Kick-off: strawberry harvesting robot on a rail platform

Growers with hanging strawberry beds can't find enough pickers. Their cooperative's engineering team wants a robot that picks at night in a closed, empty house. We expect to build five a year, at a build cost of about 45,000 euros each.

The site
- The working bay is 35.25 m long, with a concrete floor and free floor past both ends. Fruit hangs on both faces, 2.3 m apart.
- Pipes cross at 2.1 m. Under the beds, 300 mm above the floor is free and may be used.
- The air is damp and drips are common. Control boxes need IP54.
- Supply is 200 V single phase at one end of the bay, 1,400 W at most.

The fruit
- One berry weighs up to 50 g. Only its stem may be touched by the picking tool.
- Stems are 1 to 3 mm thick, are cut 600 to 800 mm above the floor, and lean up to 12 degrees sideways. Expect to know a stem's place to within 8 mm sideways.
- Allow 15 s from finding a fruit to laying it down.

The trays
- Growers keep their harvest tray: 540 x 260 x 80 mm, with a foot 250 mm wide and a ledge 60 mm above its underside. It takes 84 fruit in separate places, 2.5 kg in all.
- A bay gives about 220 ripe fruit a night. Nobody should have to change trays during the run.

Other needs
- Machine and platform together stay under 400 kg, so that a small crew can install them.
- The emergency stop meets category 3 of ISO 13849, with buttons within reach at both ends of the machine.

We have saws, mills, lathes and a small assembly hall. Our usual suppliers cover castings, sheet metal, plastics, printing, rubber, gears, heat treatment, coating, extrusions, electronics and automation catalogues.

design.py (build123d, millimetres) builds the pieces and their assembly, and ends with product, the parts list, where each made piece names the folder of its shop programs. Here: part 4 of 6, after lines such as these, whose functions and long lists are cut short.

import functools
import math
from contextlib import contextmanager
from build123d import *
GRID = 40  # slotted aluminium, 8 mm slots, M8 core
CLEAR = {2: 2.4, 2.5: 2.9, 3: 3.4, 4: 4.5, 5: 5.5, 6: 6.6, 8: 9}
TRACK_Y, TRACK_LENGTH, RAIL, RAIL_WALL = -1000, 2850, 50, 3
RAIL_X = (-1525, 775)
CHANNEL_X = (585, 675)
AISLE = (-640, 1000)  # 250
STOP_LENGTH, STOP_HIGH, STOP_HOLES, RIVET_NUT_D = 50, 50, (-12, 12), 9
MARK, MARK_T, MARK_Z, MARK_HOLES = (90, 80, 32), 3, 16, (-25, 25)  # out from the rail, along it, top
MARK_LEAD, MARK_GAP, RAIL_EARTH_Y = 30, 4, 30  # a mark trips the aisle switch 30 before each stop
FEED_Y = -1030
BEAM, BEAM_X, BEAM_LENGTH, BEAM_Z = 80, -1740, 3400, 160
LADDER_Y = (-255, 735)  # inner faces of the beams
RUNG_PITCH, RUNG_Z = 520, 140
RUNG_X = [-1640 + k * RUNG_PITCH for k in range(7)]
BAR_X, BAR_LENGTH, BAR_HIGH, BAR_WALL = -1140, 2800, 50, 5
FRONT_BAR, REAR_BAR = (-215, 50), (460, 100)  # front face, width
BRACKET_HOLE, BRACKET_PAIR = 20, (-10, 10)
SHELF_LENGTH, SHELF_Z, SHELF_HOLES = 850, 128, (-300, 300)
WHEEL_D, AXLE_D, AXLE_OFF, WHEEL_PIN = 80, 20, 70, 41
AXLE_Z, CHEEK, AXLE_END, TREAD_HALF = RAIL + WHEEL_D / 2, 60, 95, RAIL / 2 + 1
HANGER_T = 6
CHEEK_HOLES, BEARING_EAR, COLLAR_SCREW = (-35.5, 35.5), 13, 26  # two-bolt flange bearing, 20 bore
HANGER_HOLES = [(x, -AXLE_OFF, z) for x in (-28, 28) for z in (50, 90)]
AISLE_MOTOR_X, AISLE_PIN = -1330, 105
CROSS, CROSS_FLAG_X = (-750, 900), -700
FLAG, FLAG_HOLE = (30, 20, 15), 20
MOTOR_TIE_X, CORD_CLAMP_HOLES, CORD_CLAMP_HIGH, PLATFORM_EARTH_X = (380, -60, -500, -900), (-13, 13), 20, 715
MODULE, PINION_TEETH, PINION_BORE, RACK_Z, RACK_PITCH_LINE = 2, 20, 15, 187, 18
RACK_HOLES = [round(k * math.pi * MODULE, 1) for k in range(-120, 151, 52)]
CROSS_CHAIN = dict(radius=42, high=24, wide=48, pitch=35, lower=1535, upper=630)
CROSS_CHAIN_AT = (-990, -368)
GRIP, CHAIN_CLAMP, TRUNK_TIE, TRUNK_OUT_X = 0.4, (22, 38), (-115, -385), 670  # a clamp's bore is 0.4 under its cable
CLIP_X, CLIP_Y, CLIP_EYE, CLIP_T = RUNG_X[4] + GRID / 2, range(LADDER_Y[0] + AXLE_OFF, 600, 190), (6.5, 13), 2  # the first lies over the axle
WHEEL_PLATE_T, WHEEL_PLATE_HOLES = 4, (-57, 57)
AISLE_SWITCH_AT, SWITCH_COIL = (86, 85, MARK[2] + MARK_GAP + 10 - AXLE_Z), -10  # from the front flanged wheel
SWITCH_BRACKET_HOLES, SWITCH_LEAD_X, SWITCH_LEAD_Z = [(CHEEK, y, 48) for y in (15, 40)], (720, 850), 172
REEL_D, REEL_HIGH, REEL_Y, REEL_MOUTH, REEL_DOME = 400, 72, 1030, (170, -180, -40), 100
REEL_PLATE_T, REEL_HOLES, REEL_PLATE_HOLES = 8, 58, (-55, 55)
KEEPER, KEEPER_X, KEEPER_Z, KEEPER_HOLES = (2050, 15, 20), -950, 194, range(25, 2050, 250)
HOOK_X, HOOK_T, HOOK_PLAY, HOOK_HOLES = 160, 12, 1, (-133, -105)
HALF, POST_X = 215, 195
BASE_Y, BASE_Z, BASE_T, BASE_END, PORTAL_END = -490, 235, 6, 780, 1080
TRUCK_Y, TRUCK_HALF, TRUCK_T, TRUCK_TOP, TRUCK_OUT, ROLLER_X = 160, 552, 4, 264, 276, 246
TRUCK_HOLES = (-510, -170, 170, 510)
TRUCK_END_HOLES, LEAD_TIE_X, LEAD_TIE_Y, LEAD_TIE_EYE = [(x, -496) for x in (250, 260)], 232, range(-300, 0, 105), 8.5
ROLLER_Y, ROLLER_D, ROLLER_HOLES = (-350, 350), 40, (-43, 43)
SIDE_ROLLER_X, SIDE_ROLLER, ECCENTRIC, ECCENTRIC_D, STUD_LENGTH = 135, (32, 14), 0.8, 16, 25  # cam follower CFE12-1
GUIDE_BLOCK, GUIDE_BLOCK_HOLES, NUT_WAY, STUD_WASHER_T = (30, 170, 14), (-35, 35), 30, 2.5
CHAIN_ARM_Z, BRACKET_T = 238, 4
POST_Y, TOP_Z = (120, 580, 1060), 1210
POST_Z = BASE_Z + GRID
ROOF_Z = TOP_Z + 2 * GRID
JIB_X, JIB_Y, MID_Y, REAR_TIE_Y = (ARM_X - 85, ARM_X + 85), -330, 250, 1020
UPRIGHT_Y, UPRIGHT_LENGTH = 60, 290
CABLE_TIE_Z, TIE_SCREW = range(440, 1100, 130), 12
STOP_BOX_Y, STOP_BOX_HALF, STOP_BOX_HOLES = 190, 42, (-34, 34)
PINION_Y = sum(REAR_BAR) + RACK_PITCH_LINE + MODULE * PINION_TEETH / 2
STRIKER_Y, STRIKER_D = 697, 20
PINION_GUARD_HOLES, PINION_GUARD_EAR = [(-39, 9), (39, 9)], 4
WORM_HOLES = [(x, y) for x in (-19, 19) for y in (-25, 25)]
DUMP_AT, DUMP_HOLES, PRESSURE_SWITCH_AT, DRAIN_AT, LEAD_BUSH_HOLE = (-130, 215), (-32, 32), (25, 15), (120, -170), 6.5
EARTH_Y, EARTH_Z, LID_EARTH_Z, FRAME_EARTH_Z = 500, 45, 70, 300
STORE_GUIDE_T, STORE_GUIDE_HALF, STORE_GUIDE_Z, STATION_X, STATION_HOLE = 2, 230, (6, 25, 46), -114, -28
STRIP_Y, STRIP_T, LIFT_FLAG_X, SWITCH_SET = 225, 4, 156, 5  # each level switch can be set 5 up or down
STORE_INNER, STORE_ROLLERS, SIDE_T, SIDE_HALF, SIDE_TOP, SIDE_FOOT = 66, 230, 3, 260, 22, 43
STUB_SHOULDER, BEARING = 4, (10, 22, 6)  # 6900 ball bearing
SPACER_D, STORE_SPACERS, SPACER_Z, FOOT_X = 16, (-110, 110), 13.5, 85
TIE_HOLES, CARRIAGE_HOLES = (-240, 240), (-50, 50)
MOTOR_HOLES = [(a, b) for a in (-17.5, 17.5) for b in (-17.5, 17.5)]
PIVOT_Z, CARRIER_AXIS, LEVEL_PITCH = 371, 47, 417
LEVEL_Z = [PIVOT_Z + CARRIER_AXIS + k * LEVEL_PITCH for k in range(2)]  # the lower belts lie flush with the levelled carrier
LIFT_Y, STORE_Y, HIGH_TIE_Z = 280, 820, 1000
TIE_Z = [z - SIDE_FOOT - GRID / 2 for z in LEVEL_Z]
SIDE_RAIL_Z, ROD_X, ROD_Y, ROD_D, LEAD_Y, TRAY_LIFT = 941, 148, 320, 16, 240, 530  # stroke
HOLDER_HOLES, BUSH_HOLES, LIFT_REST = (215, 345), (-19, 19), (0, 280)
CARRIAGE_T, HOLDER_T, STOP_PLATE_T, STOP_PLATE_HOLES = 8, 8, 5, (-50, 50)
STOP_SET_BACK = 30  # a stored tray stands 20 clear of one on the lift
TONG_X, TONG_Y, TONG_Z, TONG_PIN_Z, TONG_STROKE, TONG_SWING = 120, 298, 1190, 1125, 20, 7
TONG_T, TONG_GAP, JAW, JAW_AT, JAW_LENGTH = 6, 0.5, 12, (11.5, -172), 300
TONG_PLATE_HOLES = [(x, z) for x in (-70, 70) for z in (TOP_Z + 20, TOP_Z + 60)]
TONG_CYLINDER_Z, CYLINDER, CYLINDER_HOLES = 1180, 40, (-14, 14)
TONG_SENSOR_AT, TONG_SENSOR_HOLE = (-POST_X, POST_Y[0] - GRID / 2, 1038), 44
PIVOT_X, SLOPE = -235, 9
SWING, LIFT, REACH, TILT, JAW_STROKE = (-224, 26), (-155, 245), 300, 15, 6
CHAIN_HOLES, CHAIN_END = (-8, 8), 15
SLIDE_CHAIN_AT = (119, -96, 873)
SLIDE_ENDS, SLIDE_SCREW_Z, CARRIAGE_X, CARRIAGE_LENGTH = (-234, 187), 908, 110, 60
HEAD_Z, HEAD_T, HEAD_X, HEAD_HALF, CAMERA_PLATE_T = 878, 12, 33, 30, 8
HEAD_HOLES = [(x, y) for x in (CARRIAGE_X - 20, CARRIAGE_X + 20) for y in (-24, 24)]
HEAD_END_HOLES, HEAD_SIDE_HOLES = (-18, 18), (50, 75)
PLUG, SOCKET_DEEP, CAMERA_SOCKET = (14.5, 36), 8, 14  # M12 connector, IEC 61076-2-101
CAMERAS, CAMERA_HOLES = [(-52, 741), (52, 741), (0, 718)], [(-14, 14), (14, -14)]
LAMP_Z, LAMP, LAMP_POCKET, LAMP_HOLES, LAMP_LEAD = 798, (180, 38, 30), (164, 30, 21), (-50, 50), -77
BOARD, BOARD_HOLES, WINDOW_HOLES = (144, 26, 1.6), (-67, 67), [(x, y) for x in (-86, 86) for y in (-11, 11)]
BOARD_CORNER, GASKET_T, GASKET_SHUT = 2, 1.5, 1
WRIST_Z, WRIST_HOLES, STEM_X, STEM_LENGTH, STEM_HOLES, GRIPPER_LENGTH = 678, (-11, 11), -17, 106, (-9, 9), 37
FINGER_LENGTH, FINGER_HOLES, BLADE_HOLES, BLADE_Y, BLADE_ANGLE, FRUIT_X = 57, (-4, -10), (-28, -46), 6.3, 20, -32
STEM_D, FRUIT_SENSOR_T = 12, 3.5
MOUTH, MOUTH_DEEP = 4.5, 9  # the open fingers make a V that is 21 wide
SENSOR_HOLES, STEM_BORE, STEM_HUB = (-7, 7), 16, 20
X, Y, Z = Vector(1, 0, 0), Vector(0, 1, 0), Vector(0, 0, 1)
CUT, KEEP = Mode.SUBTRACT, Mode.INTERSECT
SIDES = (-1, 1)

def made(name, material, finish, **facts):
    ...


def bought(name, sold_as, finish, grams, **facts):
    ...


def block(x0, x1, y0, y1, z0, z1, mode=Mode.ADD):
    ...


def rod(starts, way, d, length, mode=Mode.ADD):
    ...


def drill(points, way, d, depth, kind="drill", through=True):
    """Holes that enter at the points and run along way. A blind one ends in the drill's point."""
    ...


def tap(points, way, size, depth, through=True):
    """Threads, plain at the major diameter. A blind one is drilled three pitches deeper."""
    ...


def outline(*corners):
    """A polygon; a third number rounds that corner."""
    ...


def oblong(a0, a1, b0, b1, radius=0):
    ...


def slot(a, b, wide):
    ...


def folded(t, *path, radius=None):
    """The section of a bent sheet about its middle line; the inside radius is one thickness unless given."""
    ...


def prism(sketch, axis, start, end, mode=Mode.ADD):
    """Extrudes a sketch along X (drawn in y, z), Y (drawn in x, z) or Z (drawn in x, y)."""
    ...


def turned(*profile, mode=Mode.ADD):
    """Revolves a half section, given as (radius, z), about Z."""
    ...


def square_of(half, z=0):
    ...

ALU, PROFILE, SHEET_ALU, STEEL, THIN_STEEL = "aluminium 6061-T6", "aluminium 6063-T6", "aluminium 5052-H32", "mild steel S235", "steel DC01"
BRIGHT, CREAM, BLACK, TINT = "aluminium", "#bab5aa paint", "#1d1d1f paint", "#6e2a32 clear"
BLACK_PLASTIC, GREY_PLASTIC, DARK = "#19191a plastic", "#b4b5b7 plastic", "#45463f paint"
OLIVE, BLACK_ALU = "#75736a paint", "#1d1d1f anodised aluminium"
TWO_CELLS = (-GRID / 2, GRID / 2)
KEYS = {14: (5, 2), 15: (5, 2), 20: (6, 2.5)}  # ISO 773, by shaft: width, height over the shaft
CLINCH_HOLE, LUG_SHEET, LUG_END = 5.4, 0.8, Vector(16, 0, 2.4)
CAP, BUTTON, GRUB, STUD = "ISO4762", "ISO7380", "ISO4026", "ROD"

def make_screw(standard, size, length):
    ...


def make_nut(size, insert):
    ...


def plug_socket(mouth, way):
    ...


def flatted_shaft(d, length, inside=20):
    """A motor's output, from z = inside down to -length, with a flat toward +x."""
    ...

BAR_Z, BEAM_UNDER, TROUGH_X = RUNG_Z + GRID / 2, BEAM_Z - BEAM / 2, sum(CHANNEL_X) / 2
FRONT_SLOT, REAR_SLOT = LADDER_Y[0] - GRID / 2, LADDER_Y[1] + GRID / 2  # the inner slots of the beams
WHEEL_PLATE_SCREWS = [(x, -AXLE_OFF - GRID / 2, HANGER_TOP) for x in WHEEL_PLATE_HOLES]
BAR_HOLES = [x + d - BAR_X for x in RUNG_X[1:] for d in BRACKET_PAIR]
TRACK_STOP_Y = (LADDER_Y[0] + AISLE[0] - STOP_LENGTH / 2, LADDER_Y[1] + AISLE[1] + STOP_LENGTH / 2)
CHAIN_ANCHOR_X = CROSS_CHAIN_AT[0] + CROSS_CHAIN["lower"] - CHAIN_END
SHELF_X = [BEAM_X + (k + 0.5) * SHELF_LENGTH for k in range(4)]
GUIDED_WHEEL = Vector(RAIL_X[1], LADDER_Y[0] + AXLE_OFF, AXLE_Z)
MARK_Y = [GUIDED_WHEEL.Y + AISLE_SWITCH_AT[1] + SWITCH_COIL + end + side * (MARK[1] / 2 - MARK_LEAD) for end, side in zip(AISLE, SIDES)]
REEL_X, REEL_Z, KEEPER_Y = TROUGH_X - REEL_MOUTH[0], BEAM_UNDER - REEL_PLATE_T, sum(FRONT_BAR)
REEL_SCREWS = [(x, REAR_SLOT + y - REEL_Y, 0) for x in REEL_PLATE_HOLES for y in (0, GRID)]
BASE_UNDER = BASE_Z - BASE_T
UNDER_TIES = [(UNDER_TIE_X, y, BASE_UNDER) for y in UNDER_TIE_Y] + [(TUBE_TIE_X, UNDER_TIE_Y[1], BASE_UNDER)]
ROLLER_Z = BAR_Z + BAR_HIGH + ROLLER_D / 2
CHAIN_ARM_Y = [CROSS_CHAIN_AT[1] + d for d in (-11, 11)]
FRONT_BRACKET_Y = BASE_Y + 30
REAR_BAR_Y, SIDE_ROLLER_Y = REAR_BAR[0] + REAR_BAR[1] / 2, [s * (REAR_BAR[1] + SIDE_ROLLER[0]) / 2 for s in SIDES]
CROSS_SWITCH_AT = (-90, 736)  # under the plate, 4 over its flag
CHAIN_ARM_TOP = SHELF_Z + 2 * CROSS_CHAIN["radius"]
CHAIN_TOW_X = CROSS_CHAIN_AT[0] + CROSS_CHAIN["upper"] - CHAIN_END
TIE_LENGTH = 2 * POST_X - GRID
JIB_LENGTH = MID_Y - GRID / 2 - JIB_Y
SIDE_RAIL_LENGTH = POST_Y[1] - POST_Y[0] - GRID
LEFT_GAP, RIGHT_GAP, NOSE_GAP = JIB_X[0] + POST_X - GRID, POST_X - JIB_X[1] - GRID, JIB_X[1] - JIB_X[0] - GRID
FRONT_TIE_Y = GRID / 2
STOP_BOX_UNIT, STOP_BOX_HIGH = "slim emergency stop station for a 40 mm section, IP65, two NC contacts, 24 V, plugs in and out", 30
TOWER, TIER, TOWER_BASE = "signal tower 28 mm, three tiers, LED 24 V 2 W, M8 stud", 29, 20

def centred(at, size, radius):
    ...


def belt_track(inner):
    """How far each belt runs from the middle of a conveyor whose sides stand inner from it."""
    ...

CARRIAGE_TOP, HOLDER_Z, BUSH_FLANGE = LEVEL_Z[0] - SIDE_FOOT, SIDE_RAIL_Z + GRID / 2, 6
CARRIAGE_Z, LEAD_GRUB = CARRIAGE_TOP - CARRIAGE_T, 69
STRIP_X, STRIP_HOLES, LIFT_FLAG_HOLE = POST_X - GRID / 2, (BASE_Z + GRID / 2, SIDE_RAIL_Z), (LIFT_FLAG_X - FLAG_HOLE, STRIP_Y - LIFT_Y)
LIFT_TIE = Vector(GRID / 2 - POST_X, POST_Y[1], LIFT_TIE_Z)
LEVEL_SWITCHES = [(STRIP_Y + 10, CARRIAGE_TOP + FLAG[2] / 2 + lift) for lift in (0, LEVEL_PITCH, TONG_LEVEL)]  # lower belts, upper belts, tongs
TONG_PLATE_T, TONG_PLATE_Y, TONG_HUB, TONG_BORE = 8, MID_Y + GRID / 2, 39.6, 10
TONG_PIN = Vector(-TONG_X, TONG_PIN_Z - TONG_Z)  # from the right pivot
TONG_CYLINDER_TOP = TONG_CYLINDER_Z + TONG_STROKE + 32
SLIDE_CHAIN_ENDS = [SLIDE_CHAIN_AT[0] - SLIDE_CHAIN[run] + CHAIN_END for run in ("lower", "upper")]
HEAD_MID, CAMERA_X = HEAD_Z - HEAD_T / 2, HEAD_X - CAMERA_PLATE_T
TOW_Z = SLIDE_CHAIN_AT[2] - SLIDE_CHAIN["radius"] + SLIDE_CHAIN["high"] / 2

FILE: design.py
TOW_X = sum(HEAD_SIDE_HOLES) / 2
CAMERA_PLUGS = [(Vector(CAMERA_X - CAMERA_SOCKET, y, z - 20), -Z) for y, z in CAMERAS[:2]] + [(Vector(CAMERA_X, *CAMERAS[2]), X)]


@made("Head plate", ALU, BRIGHT)
def make_head_plate():
    with BuildPart() as plate:
        block(HEAD_X, CARRIAGE_X + CARRIAGE_LENGTH / 2, -HEAD_HALF, HEAD_HALF, -HEAD_T / 2, HEAD_T / 2)
        drill([(x, y, HEAD_T / 2) for x, y in HEAD_HOLES], -Z, CLEAR[4], HEAD_T)
        tap([(HEAD_X, y, 0) for y in HEAD_END_HOLES], X, 5, 10, False)
        tap([(x, -HEAD_HALF, 0) for x in HEAD_SIDE_HOLES], Y, 3, 8, False)
    return plate.part


@made("Tow bracket", SHEET_ALU, BRIGHT)
def make_tow_bracket():
    t, reach = BRACKET_T, SLIDE_CHAIN_AT[1] + HEAD_HALF
    with BuildPart() as bracket:
        prism(folded(t, (-t / 2, HEAD_Z - TOW_Z), (-t / 2, t / 2), (reach - 18, t / 2)), X, -26, 26)
        drill([(x - TOW_X, 0, HEAD_MID - TOW_Z) for x in HEAD_SIDE_HOLES], -Y, CLEAR[3], t)
        tap([(SLIDE_CHAIN_ENDS[0] - TOW_X, reach + y, 0) for y in CHAIN_HOLES], Z, 4, t)
    return bracket.part


@made("Camera plate", ALU, BLACK_ALU)
def make_camera_plate():
    t = CAMERA_PLATE_T
    half = [(HEAD_HALF, HEAD_Z, 2), (HEAD_HALF, 830, 6), (73, 812, 4), (73, 717, 4), (24, 695, 6), (20, WRIST_Z - 18, 6)]
    with BuildPart() as plate:
        prism(outline(*half, *[(-y, z, r) for y, z, r in half[::-1]]), X, 0, t)
        prism(oblong(-36, 36, 770, 806, 10), X, 0, t, CUT)
        drill([(0, y, HEAD_MID) for y in HEAD_END_HOLES], X, CLEAR[5], t)
        drill([(0, y, LAMP_Z) for y in LAMP_HOLES], X, CLEAR[4], t)
        drill([(0, y + a, z + b) for y, z in CAMERAS for a, b in CAMERA_HOLES] + [(0, y, WRIST_Z) for y in WRIST_HOLES], X, CLEAR[3], t)
        drill([(0, *CAMERAS[2])], X, 20, t)  # passes the centre camera's plug
    return plate.part


def camera(socket_at, *lens):
    """Looks along +z from its back at z = 0, with +x up; C-mount at z = 42."""
    with BuildPart() as body:
        prism(oblong(-20, 20, -20, 20, 3), Z, 0, 42)
        turned((0, 42), *[(r, 42 + z) for r, z in lens])
        plug_socket(*socket_at)
        tap([(-b, -a, 0) for a, b in CAMERA_HOLES], Z, 3, 6, False)
    return body.part


@bought("Stereo camera", "colour CCD camera 24 V 3 W with 4.5 mm C-mount lens, hood and polariser, M12 socket underneath", BLACK, 230)
def make_stereo_camera():
    """Its plug points down, and so stays 40 from the drop chain."""
    return camera(((-20, 0, CAMERA_SOCKET), X), (15, 0), (15, 3), (19, 3), (19, 12), (18, 12), (18, 14), (19.5, 14), (19.5, 26), (18, 26), (18, 28), (19, 28), (19, 43), (24, 45), (24, 52), (22, 52), (16, 45), (0, 46))


@bought("Centre camera", "colour CCD camera 24 V 3 W with 6 mm C-mount lens and polariser, M12 socket behind", BLACK, 170)
def make_centre_camera():
    return camera(((0, 0, 0), Z), (14, 0), (14, 3), (16, 3), (16, 14), (15, 14), (15, 16), (16, 16), (16, 32), (14, 32), (12, 28), (0, 29))


@made("Lamp case", ALU, BLACK_ALU)
def make_lamp_case():
    (a, b, deep), (pa, pb, pocket) = LAMP, LAMP_POCKET
    with BuildPart() as case:
        prism(oblong(-a / 2, a / 2, -b / 2, b / 2, 2), Z, 0, deep)
        prism(oblong(-pa / 2, pa / 2, -pb / 2, pb / 2, 6), Z, deep - pocket, deep, CUT)
        tap([(x, 0, deep - pocket) for x in LAMP_HOLES], -Z, 4, deep - pocket)
        tap([(x, 0, deep - pocket) for x in BOARD_HOLES], -Z, 3, deep - pocket)
        drill([(LAMP_LEAD, 0, deep - pocket)], -Z, LEAD_BUSH_HOLE, deep - pocket)
        tap([(x, y, deep) for x, y in WINDOW_HOLES], -Z, 3, 7, False)
    return case.part


@bought("Lead bush", "rubber cable bush, 4 bore, for a 6.5 hole", "black rubber", 0.4, material="rubber EPDM")
def make_lead_bush():
    with BuildPart() as bush:
        turned((2, -9), (3, -9), (3.35, -8), (3.35, 0), (4.5, 0), (4.5, 1), (2, 1))
    return bush.part


@made("Lamp board", "FR4", "white")
def make_lamp_board():
    a, b, t = BOARD
    with BuildPart() as board:
        prism(oblong(-a / 2, a / 2, -b / 2, b / 2, BOARD_CORNER), Z, 0, t)
        drill([(x, 0, 0) for x in BOARD_HOLES], Z, 3.2, t)
    return board.part


@made("Lamp gasket", "foam", "black rubber")
def make_lamp_gasket():
    """Closed-cell sheet, which the window squeezes by a third."""
    with BuildPart() as gasket:
        prism(centred((0, 0), LAMP, 2), Z, 0, GASKET_T)
        prism(centred((0, 0), LAMP_POCKET, 6), Z, 0, GASKET_T, CUT)
        drill([(x, y, 0) for x, y in WINDOW_HOLES], Z, CLEAR[3], GASKET_T)
    return gasket.part


@made("Lamp window", "acrylic", "clear")
def make_lamp_window():
    with BuildPart() as window:
        prism(oblong(-LAMP[0] / 2, LAMP[0] / 2, -LAMP[1] / 2, LAMP[1] / 2, 2), Z, 0, 2)
        drill([(x, y, 0) for x, y in WINDOW_HOLES], Z, CLEAR[3], 2)
    return window.part


WRIST_UNIT, WRIST_LENGTH = "three-position air rotary actuator, 30 degree swing with a middle stop, 0.4 N m at 5 bar", 40


@bought("Wrist actuator", WRIST_UNIT, DARK, 90)
def make_wrist_actuator():
    with BuildPart() as case:
        rod((0, 0, 0), Z, 31, WRIST_LENGTH)
        rod((0, 0, 0), Z, 6.06, 20, CUT)
        rod([(-14, 0, z) for z in (12, 28)], -X, 8, 10)
        tap([(0, y, WRIST_LENGTH) for y in WRIST_HOLES], -Z, 3, 6, False)
    return case.part


@bought("Wrist shaft", WRIST_UNIT, "steel", 10)
def make_wrist_shaft():
    return flatted_shaft(6, 15)


@made("Gripper stem", ALU, BLACK_ALU)
def make_gripper_stem():
    """From the wrist at z = 0 out to the gripper's flange."""
    end = STEM_LENGTH
    with BuildPart() as stem:
        turned((0, STEM_BORE + 1.8), (3, STEM_BORE), (3, 0.4), (3.4, 0), (6.5, 0), (7, 0.5), (7, STEM_HUB), (STEM_D / 2, STEM_HUB), (STEM_D / 2, end - 5), (13, end - 5), (13, end), (0, end))
        drill([(0, y, end) for y in STEM_HOLES], -Z, CLEAR[3], 5)
        tap([(7, 0, 7)], -X, 3, 5)
    return stem.part


GRIPPER_UNIT = "parallel air gripper with a 10 bore cylinder to each jaw, 12 stroke, 34 N, with position switches"
JAW_GAP, JAW_FACE = 0.5, 6  # inner and outer face of a shut jaw
GRIPPER_PORT = (13.5, 9.5)


@bought("Gripper", GRIPPER_UNIT, BRIGHT, 85)
def make_gripper():
    """Its face is at x = 0 and it looks toward -x."""
    with BuildPart() as body:
        prism(oblong(-17, 17, -11, 13, 2), X, 0, GRIPPER_LENGTH)
        block(8, 9, -17, 17, 11, 13, CUT)
        for side in SIDES:
            block(0, 3, side * JAW_GAP, side * (JAW_FACE + JAW_STROKE), -5.05, 5.05, CUT)
            block(3, 7, side * JAW_GAP, side * (JAW_FACE + JAW_STROKE), -7.05, 7.05, CUT)
        rod([(GRIPPER_LENGTH, s * GRIPPER_PORT[0], GRIPPER_PORT[1]) for s in SIDES], X, 6, 8)
        tap([(GRIPPER_LENGTH, y, 0) for y in STEM_HOLES], -X, 3, 6, False)
        tap([(20, y, -11) for y in SENSOR_HOLES], Z, 3, 8, False)
    return body.part


@bought("Gripper jaw", GRIPPER_UNIT, "steel", 8)
def make_gripper_jaw():
    with BuildPart() as jaw:
        block(-13, 3.05, JAW_GAP, JAW_FACE, -5, 5)
        block(3.05, 6.95, JAW_GAP, JAW_FACE, -7, 7)
        tap([(x, JAW_FACE, 0) for x in FINGER_HOLES], -Y, 2.5, 5)
    return jaw.part


FINGER_FACE, FINGER_BACK, FINGER_UNDER, FINGER_TOP, FINGER_STEP, CUT_Z, CUT_Y = 3, 10, -6, 5, -20, -1, -1
CUSHION_T = 4


def finger(side):
    tip = -FINGER_LENGTH
    plan = [(-0.5, JAW_FACE, 0), (-16.5, JAW_FACE, 2.8), (-16.5, FINGER_FACE, 0), (tip + 3, FINGER_FACE, 0), (tip, MOUTH, 0), (tip, 6, 0), (tip + 7, FINGER_BACK, 0), (-0.5, FINGER_BACK, 0)]
    with BuildPart() as part:
        prism(outline(*[(x, side * y, r) for x, y, r in plan]), Z, FINGER_UNDER, FINGER_TOP)
        block(tip, FINGER_STEP, -FINGER_BACK, FINGER_BACK, CUT_Z, FINGER_TOP, CUT)
        drill([(x, side * FINGER_BACK, 0) for x in FINGER_HOLES], Y * -side, CLEAR[2.5], FINGER_BACK - JAW_FACE)
        tap([(x, side * BLADE_Y, CUT_Z) for x in BLADE_HOLES], -Z, 2, CUT_Z - FINGER_UNDER)
    return part.part


@made("Blade finger", "stainless steel 303", "stainless steel")
def make_blade_finger():
    return finger(1)


@made("Stopper finger", "stainless steel 303", "stainless steel")
def make_stopper_finger():
    return finger(-1)


def finger_top(side, edge, thick):
    tip, root = -FINGER_LENGTH, FINGER_STEP - 1
    prism(outline((root, side * edge), (tip + MOUTH_DEEP, side * edge), (tip, side * MOUTH), (tip, side * 6), (tip + 7, side * FINGER_BACK), (root, side * FINGER_BACK)), Z, 0, thick)


@made("Blade", "stainless steel 420", "stainless steel")
def make_blade():
    """Bevelled from below, so that its edge lands in the middle of the stopper. The slots let it be set against the stopper."""
    with BuildPart() as blade:
        finger_top(1, CUT_Y, 1)
        for x in BLADE_HOLES:
            prism(slot((x, BLADE_Y - 0.5), (x, BLADE_Y + 0.5), CLEAR[2]), Z, 0, 1, CUT)
        prism(outline((CUT_Y, 0), (CUT_Y + 1 / math.tan(math.radians(BLADE_ANGLE)), 0), (CUT_Y, 1)), X, -FINGER_LENGTH, 0, CUT)
    return blade.part


@made("Stopper", "acetal (POM)", "white plastic")
def make_stopper():
    with BuildPart() as anvil:
        finger_top(-1, -CUT_Y, 2)
        drill([(x, -BLADE_Y, 0) for x in BLADE_HOLES], Z, CLEAR[2], 2)
    return anvil.part


@made("Cushion", "rubber EPDM", "white rubber")
def make_cushion():
    """30 Shore A, glued to a finger under the cut. The two meet when shut, and so hold a stub of 1 to 3 mm. Its bevel lies behind the V."""
    tip = 6 - FINGER_LENGTH
    with BuildPart() as pad:
        prism(outline((tip, FINGER_FACE), (tip, FINGER_FACE - 1), (tip + 5, 0), (FINGER_STEP - 2, 0), (FINGER_STEP - 2, FINGER_FACE)), Z, -CUSHION_T / 2, CUSHION_T / 2)
    return pad.part


@bought("Fruit sensor", "flat reflective photoelectric sensor 24 V, 22 x 20 x 3.5", BLACK_PLASTIC, 6)
def make_fruit_sensor():
    t = FRUIT_SENSOR_T
    with BuildPart() as sensor:
        prism(outline((-11, 0), (9, 0), (9, -t), (-9.5, -t), (-11, -1)), Y, -11, 11)
        drill([(0, y, 0) for y in SENSOR_HOLES], -Z, CLEAR[3], t)
    return sensor.part


@bought("Fruit", "strawberry", "#d4321f plastic", 22, prop=True)
def make_fruit():
    with BuildPart() as fruit:
        with BuildSketch(Plane.XZ):
            with BuildLine():
                Spline((1, -19), (12, -20), (18, -29), (14, -44), (7, -54), (0, -57), tangents=[(1, 0.1), (-1, 0)])
                Polyline((0, -57), (0, CUT_Z), (1, CUT_Z), (1, -19))
            make_face()
        revolve(axis=Axis.Z)
    return fruit.part


# ---------------------------------------------------------------- placing
PLACES, STANDARD, DIN, BODIES = {}, {}, {}, {"track": []}
JOINS, JOINTS, STOPS, COUPLES, LOOPS, DRIVES, CABLES, ORDER = ([] for _ in range(8))
NOW = dict(frame=Location(), body="track", steps=ORDER)
HALF_TURN = Rot(0, 0, 180)


def at(origin, z=Z, x=None):
    return Plane(origin, x_dir=x or (X if abs(z.X) < 0.9 else Z), z_dir=z).location


PLATFORM_EARTH = at((PLATFORM_EARTH_X, FRONT_SLOT, BEAM_UNDER), -Z, -X)
FRAME_EARTH = at((POST_X - GRID / 2, POST_Y[1], FRAME_EARTH_Z), -X, Y)
RAIL_EARTHS = [at((x - RAIL / 2, TRACK_Y + RAIL_EARTH_Y, RAIL / 2), -X, -Y) for x in RAIL_X]
CARRIER_AT = Pos(PIVOT_X, 0, PIVOT_Z) * Rot(0, SLOPE, 0)


def point(p):
    return [round(v, 3) for v in (NOW["frame"] * Location(Vector(p))).position]


def direction(v):
    return [round(c, 6) for c in (NOW["frame"] * Location(Vector(v))).position - NOW["frame"].position]


@contextmanager
def within(frame=Location(), body=None):
    """What follows is placed in that frame and moves with that body."""
    before = dict(NOW)
    NOW.update(frame=NOW["frame"] * frame, body=body or NOW["body"])
    yield
    NOW.update(before)


@contextmanager
def aside(name, way=Z, travel=100, **more):
    """What follows is built on the bench, and then comes in as one."""
    outer, NOW["steps"] = NOW["steps"], []
    yield
    outer.append({"group": name, "steps": NOW["steps"]})
    NOW["steps"] = outer
    step(["@" + name], way, travel, **more)


def step(copies, way=Z, travel=100, **more):
    move = {} if {"path", "in_place"} & set(more) else {"from": direction(way), "travel": travel}
    NOW["steps"].append({"put": list(copies), **move, **more})


def place(name, spot, body=None):
    spot = spot if isinstance(spot, Location) else Location(Vector(spot))
    PLACES.setdefault(name, []).append(NOW["frame"] * spot)
    copy = f"{name}-{len(PLACES[name])}"
    BODIES.setdefault(body or NOW["body"], []).append(copy)
    return copy


def put(name, *spots, way=Z, travel=100, body=None, **more):
    copies = [place(name, spot, body) for spot in spots]
    step(copies, way, travel, **more)
    return copies if len(copies) > 1 else copies[0]


def unit(*parts, way=Z, travel=100, **more):
    """The parts of one bought unit, each (name, spot, body), put in together."""
    copies = [place(*part) for part in parts]
    step(copies, way, travel, **more)
    return copies


def join(a, b, how):
    JOINS.append([a, b, how])


def screws(size, length, points, way, standard=CAP, sunk=0):
    """Their heads bear at the points and face along way. All but those of lids and acrylic go in with medium thread-locking compound."""
    name = f"{ {CAP: 'Cap screw', BUTTON: 'Button screw', GRUB: 'Set screw', STUD: 'Jack screw'}[standard]} M{size}x{length}"
    STANDARD[name] = (make_screw(standard, size, length), f"{standard} M{size}x{length}")
    return put(name, *[at(p, way) for p in points], way=way, travel=length + sunk + 10)


def nuts(size, points, way, travel=15, insert=False):
    name = f"{'Nylon-insert' if insert else 'Hexagon'} nut M{size}"
    STANDARD[name] = (make_nut(size, insert), f"{'ISO7040' if insert else 'ISO4032'} M{size}")
    put(name, *[at(p, way) for p in points], way=way, travel=travel)


def pressed_nuts(name, points, way, into):
    for nut in put(name, *[at(p, way) for p in points], way=way, travel=20):
        join(nut, into, "press")


def cross_pin(d, length, centre, way, into):
    join(put(f"Spring pin {d}x{length}", at(Vector(centre) - way * (length / 2), way), way=way, travel=length + 10), into, "press")


def earth_stud(spot, sheet, t):
    with within(spot):
        join(put("Earth stud", Location(), way=-Z, travel=15), sheet, "press")
        put("Earth lug", (0, 0, t), travel=15)
        nuts(4, [(0, 0, t + LUG_SHEET)], Z)


def earth_screw(spot, along):
    """Bonds a slotted section, whose slot runs that way."""
    with within(spot):
        slot_nuts([(0, 0, 0)], Z, along, "Slot nut M5")
        put("Earth lug", Location(), travel=15)
        screws(5, 10, [(0, 0, LUG_SHEET)], Z, BUTTON)


def proximity_switch(origin, way, along, length=16):
    with within(at(origin, way, along)):
        put("Proximity switch", Location(), travel=20)
        screws(3, length, [(0, y, 10) for y in SENSOR_HOLES], Z, BUTTON)

def station_sensor(y, z):
    put("Station sensor", (STATION_X, y, z))
    screws(6, 12, [(STATION_X + STATION_HOLE, y, z + 4)], Z)


def slot_nuts(points, way, along, name="Slot nut M6"):
    for p in points:
        put(name, at(p, way, along), way=way, travel=20, turn={"at": point(p), "axis": direction(way), "angle": 90})


def raised(points, way, by):
    return [Vector(p) + way * by for p in points]


def section(name, start, axis, length, way, travel, cells=(0,), ends=(0, 1)):
    """A slotted section with button heads in its ends, slid into the slots of its neighbours."""
    with aside(f"{name} {len(PLACES.get(name, [])) + 1}", way, travel):
        put(name, start)
        for end in ends:
            out = axis * (2 * end - 1)
            screws(8, 20, [Vector(start) + axis * (end * length) + out * 4 + Z * z for z in cells], out, BUTTON)


def joint(name, kind, moves, origin, axis, span=None, on=None, **more):
    JOINTS.append({"name": name, "type": kind, "on": on or NOW["body"], "moves": moves, "at": point(origin), "axis": direction(axis), **({"range": list(span)} if span else {}), **more})


def stops(name, span, *pairs):
    STOPS.extend({"joint": name, "at": end, "between": list(pair)} for end, pair in zip(span, pairs))


def couple(follows, drive, between, **more):
    COUPLES.append({"follows": follows, "drive": drive, "between": list(between), **more})


def drive(name, by, rated, peak, speed, brake=False):
    DRIVES.append({"joint": name, "by": list(by), "rated": rated, "peak": peak, "speed": speed, "brake": brake})


def pulley(name, spot, body, wide, hub_length, bore, size, length, keyed=False):
    """A timing pulley, held by a set screw on the flat or the key of its shaft."""
    with within(spot, body):
        wheel = put(name, Location(), way=-Z, travel=40)
        screws(size, length, [(bore / 2 + (KEYS[bore][1] if keyed else -0.5) + length, 0, wide + hub_length / 2)], X, GRUB)
    return wheel


# ---------------------------------------------------------------- assembly, from the floor up
def lay_track():
    rails = put("Floor rail", *[(x, TRACK_Y, 0) for x in RAIL_X])
    channels = put("Floor channel", *[(x, TRACK_Y, 0) for x in CHANNEL_X])
    for rail, x in zip(rails, RAIL_X):
        pressed_nuts("Rivet nut", [(x, y + d, RAIL) for y in TRACK_STOP_Y for d in STOP_HOLES], Z, rail)
    ends = put("End stop", *[(x, y, RAIL) for x in RAIL_X for y in TRACK_STOP_Y])
    screws(6, 35, [(x, y + d, RAIL + 20) for x in RAIL_X for y in TRACK_STOP_Y for d in STOP_HOLES], Z, sunk=30)
    for rail, x, earth in zip(rails, RAIL_X, RAIL_EARTHS):
        join(put("Rail joiner", (x, TRACK_Y + TRACK_LENGTH, 0), way=Y), rail, "press")
        with within(earth):
            put("Earth lug", Location(), travel=15)
            screws(5, 8, [(0, 0, LUG_SHEET)], Z, BUTTON)
    put("Rail mark", *[(RAIL_X[1] + RAIL / 2, y, 0) for y in MARK_Y], way=X, travel=30)
    screws(5, 8, [(RAIL_X[1] + RAIL / 2 + MARK_T, y + d, MARK_Z) for y in MARK_Y for d in MARK_HOLES], X, BUTTON)
    return rails, [*channels, put("Feed box", (TROUGH_X, FEED_Y, 0))], ends


def switch_hanger():
    with aside("aisle switch", -Z, 150):
        bracket = put("Switch bracket", Location())
        proximity_switch(AISLE_SWITCH_AT, -Z, Y)
        join(put("Tie saddle", at((CHEEK + BRACKET_T, AISLE_SWITCH_AT[1] - 5, 10), -Y, Z), way=X, travel=20), bracket, "glue")
        hanger = put("Wheel hanger", Location(), way=-X, travel=20)
        screws(5, 10, raised(SWITCH_BRACKET_HOLES, X, BRACKET_T), X, BUTTON)
    return hanger


def wheel_hanger(spot):
    with within(spot):
        slot_nuts(HANGER_HOLES, Y, X)
        hanger = switch_hanger() if spot.position == GUIDED_WHEEL else put("Wheel hanger", Location(), way=-Z, travel=150)
        screws(6, 16, raised(HANGER_HOLES, Y, HANGER_T), Y)
    return hanger


def wheel_bearings(centre, body):
    for side in SIDES:
        spot = at(centre + X * (side * CHEEK), X * side, Z)
        unit(("Flange bearing", spot), ("Flange bearing collar", spot, body), way=X * side, travel=40)
        screws(6, 20, [centre + (side * (CHEEK + BEARING_EAR), y, 0) for y in CHEEK_HOLES], X * side)


def wheel_sets(rails, ends):
    front_y, rear_y = LADDER_Y[0] + AXLE_OFF, LADDER_Y[1] - AXLE_OFF
    sets = [("front axle", "Drive axle", front_y, (0, 1)), ("left rear wheel", "Short axle", rear_y, (0,)), ("right rear wheel", "Short axle", rear_y, (1,))]
    hangers = []
    for body, shaft_name, y, sides in sets:
        wheels, centres = [], [Vector(RAIL_X[k], y, AXLE_Z) for k in sides]
        for k, centre in zip(sides, centres):
            hangers.append(wheel_hanger(Pos(centre) * (Location() if y == front_y else HALF_TURN)))
            with within(Pos(centre) * (Location() if y == front_y else HALF_TURN)):
                slot_nuts(WHEEL_PLATE_SCREWS, Z, X)
                put("Wheel plate", Location())
                screws(6, 12, raised(WHEEL_PLATE_SCREWS, Z, WHEEL_PLATE_T), Z, BUTTON)
            wheel_bearings(centre, body)
            wheels.append(put(("Plain wheel", "Flanged wheel")[k], at(centre, X, Y), way=-Z, body=body))
        if y == front_y:
            seat = Vector(AISLE_MOTOR_X, y, AXLE_Z)
            wheel_hanger(Pos(seat))
            spot = at(seat + X * CHEEK, X, -Z)
            motor = unit(("Aisle gearmotor", spot), ("Aisle output", spot, body), way=-Z)
            screws(6, 16, [seat + (CHEEK + 8, d, 0) for d in CHEEK_HOLES], X)
            drive("aisle", motor, 570, 1100, 180, True)
        with within(body=body):
            put(shaft_name, centres[0], way=-X, travel=centres[-1].X - centres[0].X + 2 * AXLE_END + 20)
            for wheel, centre in zip(wheels, centres):
                cross_pin(6, 36, centre + X * WHEEL_PIN, -Z, wheel)
            screws(5, 6, [centre + (s * (CHEEK + COLLAR_SCREW), 0, AXLE_D / 2 + 6) for centre in centres for s in SIDES], Z, GRUB)
            if y == front_y:
                cross_pin(6, 36, seat + X * (CHEEK + AISLE_PIN), -Z, motor[1])
        joint(body, "hinge", body, centres[0], X)
        couple(body, "aisle", (wheels[0], rails[sides[0]]), friction=True)
    stops("aisle", AISLE, (hangers[0], ends[0]), (hangers[2], ends[1]))


def platform_fittings():
    hole = Vector(CROSS_FLAG_X, REAR_SLOT, BEAM_Z + BEAM / 2)
    slot_nuts([hole], Z, X)
    put("Home flag", at(hole + (0, -FLAG_HOLE, FLAG[2] / 2), Z, Y))
    screws(6, 25, raised([hole], Z, FLAG[2]), Z, BUTTON)
    holes = [(TROUGH_X + x, REAR_SLOT, BEAM_UNDER) for x in CORD_CLAMP_HOLES]
    slot_nuts(holes, -Z, X, "Slot nut M5")
    put("Cord clamp", (TROUGH_X, REAR_SLOT, BEAM_UNDER), way=-Z, travel=30)
    screws(5, 30, raised(holes, -Z, CORD_CLAMP_HIGH), -Z)
    holes = [(x + TIE_SCREW, FRONT_SLOT, BEAM_UNDER) for x in MOTOR_TIE_X]
    slot_nuts(holes, -Z, X, "Slot nut M5")
    put("Cable tie", *[at((x, FRONT_SLOT, BEAM_UNDER), X, Y) for x in MOTOR_TIE_X], way=-Z, travel=40)
    screws(5, 10, raised(holes, -Z, 3), -Z, BUTTON)
    earth_screw(PLATFORM_EARTH, X)
    for saddle in put("Tie saddle", *[(x, FRONT_BAR[0], SWITCH_LEAD_Z) for x in SWITCH_LEAD_X]):
        join(saddle, "Front bar-1", "glue")
    hole = Vector(TRUNK_OUT_X, FRONT_SLOT - GRID, BEAM_UNDER)
    slot_nuts([hole], -Z, X, "Slot nut M5")
    put("Cable tie", at(hole + Y * TIE_SCREW, -Y, X), way=-Z, travel=40)
    screws(5, 10, [hole - Z * 3], -Z, BUTTON)
    with within(Pos(REEL_X, REEL_Y, REEL_Z)):
        slot_nuts(raised(REEL_SCREWS, Z, REEL_PLATE_T), -Z, X)
        with aside("reel", -Z, 30):
            put("Cable reel", Location())
            put("Reel plate", Location())
            screws(6, 16, square_of(REEL_HOLES, REEL_PLATE_T), Z)
        screws(6, 16, REEL_SCREWS, -Z)


def build_platform(rails, ends):
    joint("aisle", "slide", "platform", (0, 0, AXLE_Z), Y, AISLE, lifts_off=True)
    with within(body="platform"), aside("platform", Z, 300):
        middles = [y + side * BEAM / 2 for y, side in zip(LADDER_Y, SIDES)]
        beams = put("Platform beam", *[(BEAM_X, y, BEAM_Z) for y in middles])
        for x in RUNG_X:
            section("Rung", (x, LADDER_Y[0], RUNG_Z), Y, LADDER_Y[1] - LADDER_Y[0], X, BEAM_X + BEAM_LENGTH + GRID - x)
        for x, out in ((BEAM_X, -X), (BEAM_X + BEAM_LENGTH, X)):
            for cap, beam in zip(put("Beam cap", *[at((x, y, BEAM_Z), Z, Z.cross(out)) for y in middles], way=out, travel=20), beams):
                join(cap, beam, "press")
        holes = [(CLIP_X, y, RUNG_Z + BRACKET_PAIR[0]) for y in CLIP_Y]
        slot_nuts(holes, X, Y, "Rung nut")
        put("Cable clip", *holes, way=X, travel=30)
        screws(4, 6, raised(holes, X, CLIP_T), X, BUTTON)
        wheel_sets(rails, ends)
        for name, (face, wide) in (("Front bar", FRONT_BAR), ("Rear bar", REAR_BAR)):
            feet = [(x + d, face - BRACKET_HOLE, BAR_Z) for x in RUNG_X[1:] for d in BRACKET_PAIR]
            slot_nuts(feet, Z, Y, "Rung nut")
            with aside(name):
                bar = put(name, (BAR_X, face + wide / 2, BAR_Z))
                for x, way in ((BAR_X, X), (BAR_X + BAR_LENGTH, -X)):
                    join(put(name.replace("bar", "plug"), at((x, face + wide / 2, BAR_Z), Z, way), way=-way, travel=20), bar, "press")
                put("Ribbed bracket", *[(x, face, BAR_Z) for x in RUNG_X[1:]], way=-Y, travel=20)
                screws(5, 10, [(x + BAR_X, face - 4, BAR_Z + BRACKET_HOLE) for x in BAR_HOLES], -Y)
                if name == "Rear bar":
                    rack = put("Rack", (0, face + wide, RACK_Z), way=Y)
                    screws(5, 16, [(x, face + wide + 9, RACK_Z) for x in RACK_HOLES], Y)
                else:
                    put("Keeper rail", (KEEPER_X, KEEPER_Y, KEEPER_Z), way=Y)
                    screws(5, 20, [(KEEPER_X + x, KEEPER_Y + KEEPER[1], KEEPER_Z) for x in KEEPER_HOLES], Y, BUTTON)
            screws(4, 8, raised(feet, Z, 4), Z)
        buffers = []
        for end, side in zip(CROSS, SIDES):
            centre = Vector(end + side * (STRIKER_D + STOP_LENGTH) / 2, LADDER_Y[1], BEAM_Z + GRID / 2)
            slot_nuts([centre + X * d for d in STOP_HOLES], -Y, X)
            buffers.append(put("End stop", at(centre, -Y, Z)))
            screws(6, 30, [centre + (d, -20, 0) for d in STOP_HOLES], -Y, sunk=30)
        face = LADDER_Y[0] - BEAM
        holes = [(x + d, face, RUNG_Z) for x in SHELF_X for d in SHELF_HOLES]
        slot_nuts(holes, -Y, X)
        shelves = put("Chain shelf", *[(x, face, SHELF_Z) for x in SHELF_X], way=-Y)
        pressed_nuts("Clinch nut", [(CHAIN_ANCHOR_X, CROSS_CHAIN_AT[1] + y, SHELF_Z - 2) for y in CHAIN_HOLES], -Z, shelves[2])
        screws(6, 10, raised(holes, -Y, 2), -Y, BUTTON)
        platform_fittings()
    return rack, buffers


def side_rollers(side):
    with within(Pos(side * SIDE_ROLLER_X, REAR_BAR_Y, BASE_UNDER)):
        put("Guide block", Location(), way=-Z, travel=30)
        screws(6, 16, [(0, y, BASE_T) for y in GUIDE_BLOCK_HOLES], Z, BUTTON)
        for end, y in zip(("front", "rear"), SIDE_ROLLER_Y):
            spot, body = (-ECCENTRIC, y, -GUIDE_BLOCK[2]), f"{'left' if side < 0 else 'right'} {end} side roller"
            roller = unit(("Side roller stud", spot), ("Side roller", at(spot, Z, Y * -math.copysign(1, y)), body), way=-Z, travel=40)[1]
            put("Side roller washer", (-ECCENTRIC, y, 0), travel=20)
            put("Side roller nut", (-ECCENTRIC, y, STUD_WASHER_T), travel=20)
            joint(body, "hinge", body, spot, Z)
            couple(body, "cross", (roller, "Rear bar-1"), friction=True)


def build_table(rack, buffers):
    with aside("table", Z, 300):
        plate = put("Base plate", (0, 0, BASE_Z))
        for side in SIDES:
            holes = [(side * POST_X, TRUCK_Y + y, BASE_Z) for y in TRUCK_HOLES]
            with aside(f"base rail {side}"):
                put("Base rail", (side * POST_X, BASE_Y, BASE_Z + GRID / 2))
                slot_nuts(holes, -Z, Y)
                for y in POST_Y:  # the posts are tightened through the rail while its under side is free
                    section("Front post" if y == POST_Y[0] else "Store post", (side * POST_X, y, POST_Z), Z, TOP_Z - POST_Z, Y, PORTAL_END + GRID - y)
            with within(Pos(0, TRUCK_Y) * (Location() if side > 0 else HALF_TURN)):
                put("Truck", Location(), way=X)
            screws(6, 20, raised(holes, -Z, BASE_T + TRUCK_T), -Z, BUTTON)
            for end, bar, y in zip(("front", "rear"), ("Front bar-1", "Rear bar-1"), ROLLER_Y):
                centre, body = Vector(side * ROLLER_X, TRUCK_Y + y, ROLLER_Z), f"{'left' if side < 0 else 'right'} {end} roller"
                roller = unit(("Plain roller fork", centre), ("Plain roller", at(centre, Y), body), way=-Z)[1]
                screws(4, 8, [(centre.X, centre.Y + d, TRUCK_TOP - TRUCK_T - 4) for d in ROLLER_HOLES], -Z)
                joint(body, "hinge", body, centre, Y)
                couple(body, "cross", (roller, bar), friction=True)
            side_rollers(side)
        motor = unit(("Cross gearmotor", at((0, PINION_Y, BASE_Z), Z, -X)), ("Cross output", at((0, PINION_Y, BASE_Z), Z, Y), "pinion"))
        screws(5, 16, [(x, PINION_Y + y, BASE_UNDER) for x, y in WORM_HOLES], -Z, BUTTON)
        with within(body="pinion"):
            pinion = put("Pinion", at((0, PINION_Y, RACK_Z), Z, Y), way=-Z)
            screws(5, 6, [(0, PINION_Y + PINION_BORE / 2 + KEYS[PINION_BORE][1] + 6, RACK_Z + 17)], Y, GRUB)
        joint("pinion", "hinge", "pinion", (0, PINION_Y, RACK_Z), Z)
        couple("pinion", "cross", (pinion, rack), ratio=-360 / (math.pi * MODULE * PINION_TEETH))
        drive("cross", motor, 520, 1000, 90, True)
        striker = put("Striker", (0, STRIKER_Y, BASE_UNDER), way=-Z)
        screws(6, 16, [(0, STRIKER_Y, BASE_Z)], Z)
        stops("cross", CROSS, *[(striker, buffer) for buffer in buffers])
        proximity_switch((*CROSS_SWITCH_AT, BASE_UNDER), -Z, X)
        for saddle in put("Bundle saddle", *[at(p, X, Y) for p in UNDER_TIES], way=-Z, travel=20):
            join(saddle, plate, "glue")
        put("Guide rod", *[(s * ROD_X, ROD_Y, BASE_Z) for s in SIDES])
        screws(8, 20, [(s * ROD_X, ROD_Y, BASE_UNDER) for s in SIDES], -Z, BUTTON)
        rest = put("Store spacer", (*LIFT_REST, BASE_Z))
        screws(6, 16, [(*LIFT_REST, BASE_UNDER)], -Z, BUTTON)
        spot = at((-ROD_X, LEAD_Y, BASE_Z), Z, -X)
        lifter = unit(("Tray lift gearmotor", spot), ("Tray lift output", spot, "lead screw"))
        screws(5, 16, [(x - ROD_X, LEAD_Y + y, BASE_UNDER) for x, y in WORM_HOLES], -Z, BUTTON)
    put("Pinion guard", (0, PINION_Y, BASE_UNDER), path=[[0, 25, 0], [0, 0, -70]])
    screws(4, 10, [(x, PINION_Y + y, BASE_UNDER - PINION_GUARD_EAR) for x, y in PINION_GUARD_HOLES], -Z, BUTTON)
    put("Keeper hook", *[(s * HOOK_X, 0, 0) for s in SIDES], path=[[0, 25, 0], [0, 0, -70]])
    screws(6, 16, [(s * HOOK_X, y, BASE_Z) for s in SIDES for y in HOOK_HOLES], Z)
    for side in SIDES:
        face = side * (POST_X - GRID / 2)
        holes = [(face, FRONT_BRACKET_Y + d, BASE_Z + BRACKET_HOLE) for d in BRACKET_PAIR]
        slot_nuts(holes, X * -side, Y, "Slot nut M5")
        put("Ribbed bracket", at((face, FRONT_BRACKET_Y, BASE_Z), Z, Y * -side))
        screws(5, 12, raised(holes, X * -side, 4), X * -side)
        screws(5, 10, [(face - side * BRACKET_HOLE, FRONT_BRACKET_Y + d, BASE_Z + 4) for d in BRACKET_PAIR], Z)
    for saddle in put("Bundle saddle", *[at((LEAD_TIE_X, y, TRUCK_TOP), -X, Y) for y in LEAD_TIE_Y], travel=20):
        join(saddle, "Truck-2", "glue")
    put("Cable tie", at((*TRUNK_TIE, BASE_Z), Y, X), travel=40)
    screws(5, 8, [(TRUNK_TIE[0], TRUNK_TIE[1] + TIE_SCREW, BASE_Z + 3)], Z, BUTTON)
    put("Chain arm", (-TRUCK_OUT, CROSS_CHAIN_AT[1], CHAIN_ARM_TOP), way=-X)
    screws(4, 8, [(-TRUCK_OUT - BRACKET_T, y, CHAIN_ARM_Z) for y in CHAIN_ARM_Y], -X, BUTTON)
    with within(body="platform"):
        put("Cross chain", (*CROSS_CHAIN_AT, SHELF_Z + CROSS_CHAIN["high"] / 2 + CROSS_CHAIN["radius"]), way=-Y)
        screws(4, 8, [(CHAIN_ANCHOR_X, CROSS_CHAIN_AT[1] + y, SHELF_Z + 3) for y in CHAIN_HOLES], Z, BUTTON)
    screws(4, 8, [(CHAIN_TOW_X, CROSS_CHAIN_AT[1] + y, CHAIN_ARM_TOP + 3) for y in CHAIN_HOLES], Z, BUTTON)
    return lifter, rest


def stub_and_bearing(side, inner, y, body, roller):
    """The bearing is pressed onto its stub by the inner ring, then into the roller by a sleeve that passes over the stub and bears on the outer ring."""
    spot = at((side * (inner - STUB_SHOULDER), y, 0), X * -side)
    with aside(f"{body} stub {side}", X * side, 20):
        stub = put("Stub axle", at((side * inner, y, 0), X * -side))
        inner_ring, outer_ring = unit(("Bearing inner ring", spot), ("Bearing outer ring", spot, body), way=X * -side, travel=20)
    join(inner_ring, stub, "press")
    join(outer_ring, roller, "press")


def conveyor_rollers(name, kind, inner, ends):
    """In a conveyor's frame: y runs from idler to drive roller, and the motor is on the -x side. Each roller takes its bearings on the bench, standing on a ring anvil."""
    rollers = []
    for body, piece_name, y, sides in zip((f"{name} idler", name), (f"{kind} idler", f"{kind} drive roller"), ends, (SIDES, (1,))):
        with aside(f"{body} roller", -X, 30):
            rollers.append(put(piece_name, at((0, y, 0), X), body=body))
            for side in sides:
                stub_and_bearing(side, inner, y, body, rollers[-1])
        joint(body, "hinge", body, (0, y, 0), X)
    return rollers


def conveyor_drive(name, kind, inner, t, ends, rollers, way_out):
    spot = at((-inner - t, ends[1], 0), -X)
    motor = unit(("Belt gearmotor", spot), ("Belt motor shaft", spot, name), path=[direction(X * -28), direction(way_out)])
    screws(3, 8, [(-inner - t - 5, ends[1] + a, b) for a, b in MOTOR_HOLES], -X, sunk=75)
    with within(body=name):
        screws(4, 16, [(-belt_track(inner), ends[1], 19.5)], Z, GRUB)
    belts = put(f"{kind} belt", *[at((s * belt_track(inner), ends[0], 0), X, Y) for s in SIDES], in_place="wound")
    couple(f"{name} idler", name, rollers, belt=belts[0])
    drive(name, motor, 2, 4, 270)
    return belts


def store_conveyor(name, holes, length):
    ends, out = (-STORE_ROLLERS, STORE_ROLLERS), STORE_INNER + SIDE_T
    with aside(name, Z, 900):
        put("Store plain side", Location())
        put("Store spacer", *[at((-STORE_INNER, y, SPACER_Z), X) for y in STORE_SPACERS], way=-X, travel=20)
        put("Store guide", Location(), way=X, travel=20)
        screws(6, 16, [(out + STORE_GUIDE_T, y, SPACER_Z) for y in STORE_SPACERS], X, BUTTON)
        rollers = conveyor_rollers(name, "Store", STORE_INNER, ends)
        screws(5, 12, [(out, y, 0) for y in ends], X)
        put("Store motor side", Location(), way=-X, travel=30)
        put("Store guide", HALF_TURN, way=-X, travel=20)
        screws(6, 16, [(-out - STORE_GUIDE_T, y, SPACER_Z) for y in STORE_SPACERS], -X, BUTTON)
        screws(5, 12, [(-out, ends[0], 0)], -X)
    screws(6, length, [(s * FOOT_X, y, SIDE_T - SIDE_FOOT) for s in SIDES for y in holes], Z)
    conveyor_drive(name, "Store", STORE_INNER, SIDE_T, ends, rollers, Y * -100)


def build_tray_lift(lifter, rest):
    joint("tray lift", "slide", "tray lift", (0, ROD_Y, CARRIAGE_Z), Z, (0, TRAY_LIFT))
    joint("lead screw", "hinge", "lead screw", (-ROD_X, LEAD_Y, BASE_Z), Z)
    for side in SIDES:
        section("Side rail", (side * POST_X, POST_Y[0] + GRID / 2, SIDE_RAIL_Z), Y, SIDE_RAIL_LENGTH, Z, 400)
    holes = [(STRIP_X, STRIP_Y, z) for z in STRIP_HOLES]
    slot_nuts(holes, -X, Y, "Slot nut M5")
    with aside("level switches", -X, 60):
        put("Switch strip", (STRIP_X, 0, 0))
        for y, z in LEVEL_SWITCHES:
            proximity_switch((STRIP_X - STRIP_T, y, z), -X, Y, 20)
            nuts(3, [(STRIP_X, y, z + d) for d in SENSOR_HOLES], X)
    screws(5, 12, raised(holes, -X, STRIP_T), -X, BUTTON)
    with within(body="tray lift"):
        with aside("lift carriage", Z, 1000):
            carriage = put("Lift carriage", (0, LIFT_Y, CARRIAGE_Z))
            bushes = put("Linear bush", *[(s * ROD_X, ROD_Y, CARRIAGE_Z) for s in SIDES], way=-Z)
            nut, screw = unit(("Lead nut", (-ROD_X, LEAD_Y, CARRIAGE_Z)), ("Lead screw", (-ROD_X, LEAD_Y, BASE_Z), "lead screw"), way=-Z, travel=700)
            screws(4, 12, [(x, y + d, CARRIAGE_Z - BUSH_FLANGE) for x, y in ((-ROD_X, ROD_Y), (ROD_X, ROD_Y), (-ROD_X, LEAD_Y)) for d in BUSH_HOLES], -Z)
            station_sensor(LIFT_Y, CARRIAGE_TOP)
            put("Home flag", at((LIFT_FLAG_X, STRIP_Y, CARRIAGE_TOP + FLAG[2] / 2), Z, -X))
            screws(6, 25, [(LIFT_FLAG_HOLE[0], STRIP_Y, CARRIAGE_TOP + FLAG[2])], Z, BUTTON)
        with within(Pos(0, LIFT_Y, LEVEL_Z[0])):
            store_conveyor("lift belts", CARRIAGE_HOLES, 10)
    with within(body="lead screw"):
        screws(5, 10, [(-ROD_X - 15.5, LEAD_Y, BASE_Z + LEAD_GRUB)], -X, GRUB)
    couple("lead screw", "tray lift", (screw, nut), ratio=-360 / 8, unit=True)
    drive("tray lift", lifter, 300, 550, 60, True)
    for side in SIDES:
        holes = [(side * POST_X, y, HOLDER_Z) for y in HOLDER_HOLES]
        slot_nuts(holes, Z, Y)
        holder = put("Rod holder", at((side * ROD_X, 0, HOLDER_Z + HOLDER_T / 2), Z * -side, X * -side))
        screws(6, 16, raised(holes, Z, HOLDER_T), Z)
        screws(8, 20, [(side * ROD_X, ROD_Y, HOLDER_Z + HOLDER_T)], Z, BUTTON)
        if side < 0:
            join(put("Plain bush", (-ROD_X, LEAD_Y, HOLDER_Z + HOLDER_T), travel=30), holder, "press")
            stops("tray lift", (0, TRAY_LIFT), (carriage, rest), (bushes[0], holder))
    slot_nuts([LIFT_TIE + Z * TIE_SCREW], X, Z, "Slot nut M5")
    put("Cable tie", at(LIFT_TIE, Z, Y), way=X, travel=40)
    screws(5, 10, [LIFT_TIE + (3, 0, TIE_SCREW)], X, BUTTON)


def build_store():
    for name, level, tie_z in zip(("lower", "upper"), LEVEL_Z, TIE_Z):
        for y in POST_Y[1:]:
            section("Cross tie", (-TIE_LENGTH / 2, y, tie_z), X, TIE_LENGTH, Z, TOP_Z + GRID - tie_z)
        top = tie_z + GRID / 2
        slot_nuts([(s * FOOT_X, y, top) for s in SIDES for y in POST_Y[1:]] + [(STATION_X + STATION_HOLE, POST_Y[1], top)], Z, X)
        station_sensor(POST_Y[1], top)
        with within(Pos(0, STORE_Y, level)):
            store_conveyor(f"{name} belts", TIE_HOLES, 12)
        holes = [(x, PORTAL_END, tie_z) for x in STOP_PLATE_HOLES]
        slot_nuts(holes, Y, X)
        put("Stop standoff", *[at(p, Y) for p in holes], way=Y)
        put(f"{name.capitalize()} stop plate", (0, PORTAL_END + STOP_SET_BACK, tie_z), way=Y)
        screws(6, 45, raised(holes, Y, STOP_SET_BACK + STOP_PLATE_T), Y)
    section("Cross tie", (-TIE_LENGTH / 2, POST_Y[2], HIGH_TIE_Z), X, TIE_LENGTH, Z, 250)
    earth_screw(FRAME_EARTH, Y)


def build_roof():
    z = TOP_Z + GRID
    put("Roof beam", *[(s * POST_X, 0, z) for s in SIDES], way=Y, travel=PORTAL_END + 20)
    section("Roof tie", (-TIE_LENGTH / 2, REAR_TIE_Y, z), X, TIE_LENGTH, Y, 100, TWO_CELLS)
    with aside("cantilever", -Y, 700):
        section("Roof tie", (-TIE_LENGTH / 2, MID_Y, z), X, TIE_LENGTH, Z, 10, TWO_CELLS)
        for x, side in zip(JIB_X, SIDES):
            section("Cantilever", (x, JIB_Y, z), Y, JIB_LENGTH, X * side, 160, TWO_CELLS, (1,))
        section("Left tie", (-TIE_LENGTH / 2, FRONT_TIE_Y, z), X, LEFT_GAP, -Y, 400, TWO_CELLS)
        section("Right tie", (TIE_LENGTH / 2 - RIGHT_GAP, FRONT_TIE_Y, z), X, RIGHT_GAP, -Y, 400, TWO_CELLS)
        section("Nose tie", (JIB_X[0] + GRID / 2, JIB_Y + GRID / 2, z), X, NOSE_GAP, -Y, 60, TWO_CELLS)
    for side in SIDES:
        section("Hood upright", (side * POST_X, UPRIGHT_Y, ROOF_Z), Z, UPRIGHT_LENGTH, -Y, 100, ends=(0,))
    capped = [("Large cap", f"Cantilever-{k + 1}", (x, JIB_Y, z), 1) for k, x in enumerate(JIB_X)]
    for k, side in enumerate(SIDES):
        capped += [("Large cap", f"Roof beam-{k + 1}", (side * POST_X, y, z), way) for y, way in ((0, 1), (PORTAL_END, -1))]
        capped += [("Small cap", f"Base rail-{k + 1}", (side * POST_X, y, BASE_Z + GRID / 2), way) for y, way in ((BASE_Y, 1), (PORTAL_END, -1))]
    for name, host, spot, way in capped:
        join(put(name, at(spot, Z, X * way), way=Y * -way, travel=20), host, "press")
    for side in SIDES:  # a stop at hand height on each side of the arm
        holes = [(side * POST_X, STOP_BOX_Y + y, ROOF_Z) for y in STOP_BOX_HOLES]
        slot_nuts(holes, Z, Y, "Slot nut M5")
        unit(("Stop box", (side * POST_X, STOP_BOX_Y, ROOF_Z)), ("Stop knob", (side * POST_X, STOP_BOX_Y, ROOF_Z + STOP_BOX_HIGH)))
        screws(5, 12, raised(holes, Z, 4), Z, sunk=STOP_BOX_HIGH)
    top = (-POST_X, UPRIGHT_Y, ROOF_Z + UPRIGHT_LENGTH)
    unit(("Signal tower", top), *[(f"{colour} tier", Vector(top) + Z * (TOWER_BASE + k * TIER)) for k, colour in enumerate(("Green", "Amber", "Red"))], travel=30)

def build_tongs():
    holes = [(x, TONG_PLATE_Y, z) for x, z in TONG_PLATE_HOLES]
    slot_nuts(holes, Y, X)
    back, pin = TONG_PLATE_Y + TONG_PLATE_T, (0, TONG_Y, TONG_PIN_Z)
    with aside("tongs", path=[[0, 200, 0], [0, 0, 400]]):
        put("Tong plate", (0, TONG_PLATE_Y, TONG_Z))
        spot = at((0, TONG_Y, TONG_CYLINDER_TOP), -Z)
        cylinder = unit(("Tong cylinder", spot), ("Tong rod", spot, "tong rod"), ("Tong cylinder switch", spot), way=Y)[:2]
        screws(4, 45, [(x, back + CYLINDER, TONG_CYLINDER_Z + 10) for x in CYLINDER_HOLES], Y)
        with within(body="tong rod"):
            cross_pin(8, 24, pin, Y, cylinder[1])
        for side, body in zip(SIDES, ("left tong", "right tong")):
            pivot = (side * TONG_X, TONG_Y, TONG_Z)
            with within(Pos(pivot) * (Location() if side > 0 else HALF_TURN), body):
                along = Vector(TONG_PIN.X, 0, TONG_PIN.Y).normalized()
                with aside(body, -along, 60):
                    crank = put("Tong crank", Location())
                    join(put("Tong hub", at((0, 0, 0), Y), way=Y, travel=40), crank, "weld")  # fillet welds
                    join(put("Tong jaw", (JAW_AT[0], 0, JAW_AT[1]), way=-X, travel=30), crank, "weld")
                LOOPS.append({"between": [body, "tong rod"], "type": "slot", "at": list(pin), "axis": [0, 1, 0], "along": direction(along)})
            put("Shoulder screw", at((pivot[0], back, TONG_Z), Y), way=Y, travel=60)
            joint(body, "hinge", body, pivot, Y * -side, (0, TONG_SWING))
    screws(6, 16, raised(holes, Y, TONG_PLATE_T), Y)
    joint("tongs", "slide", "tong rod", pin, -Z, (0, TONG_STROKE))
    stops("tongs", (0, TONG_STROKE), cylinder, cylinder)
    drive("tongs", cylinder, 190, 245, 100)
    hole = Vector(TONG_SENSOR_AT) + Z * TONG_SENSOR_HOLE
    slot_nuts([hole], -Y, Z, "Slot nut M5")
    put("Tong sensor", TONG_SENSOR_AT, way=-Y, travel=30)
    screws(5, 10, [hole - Y * 2], -Y, BUTTON)
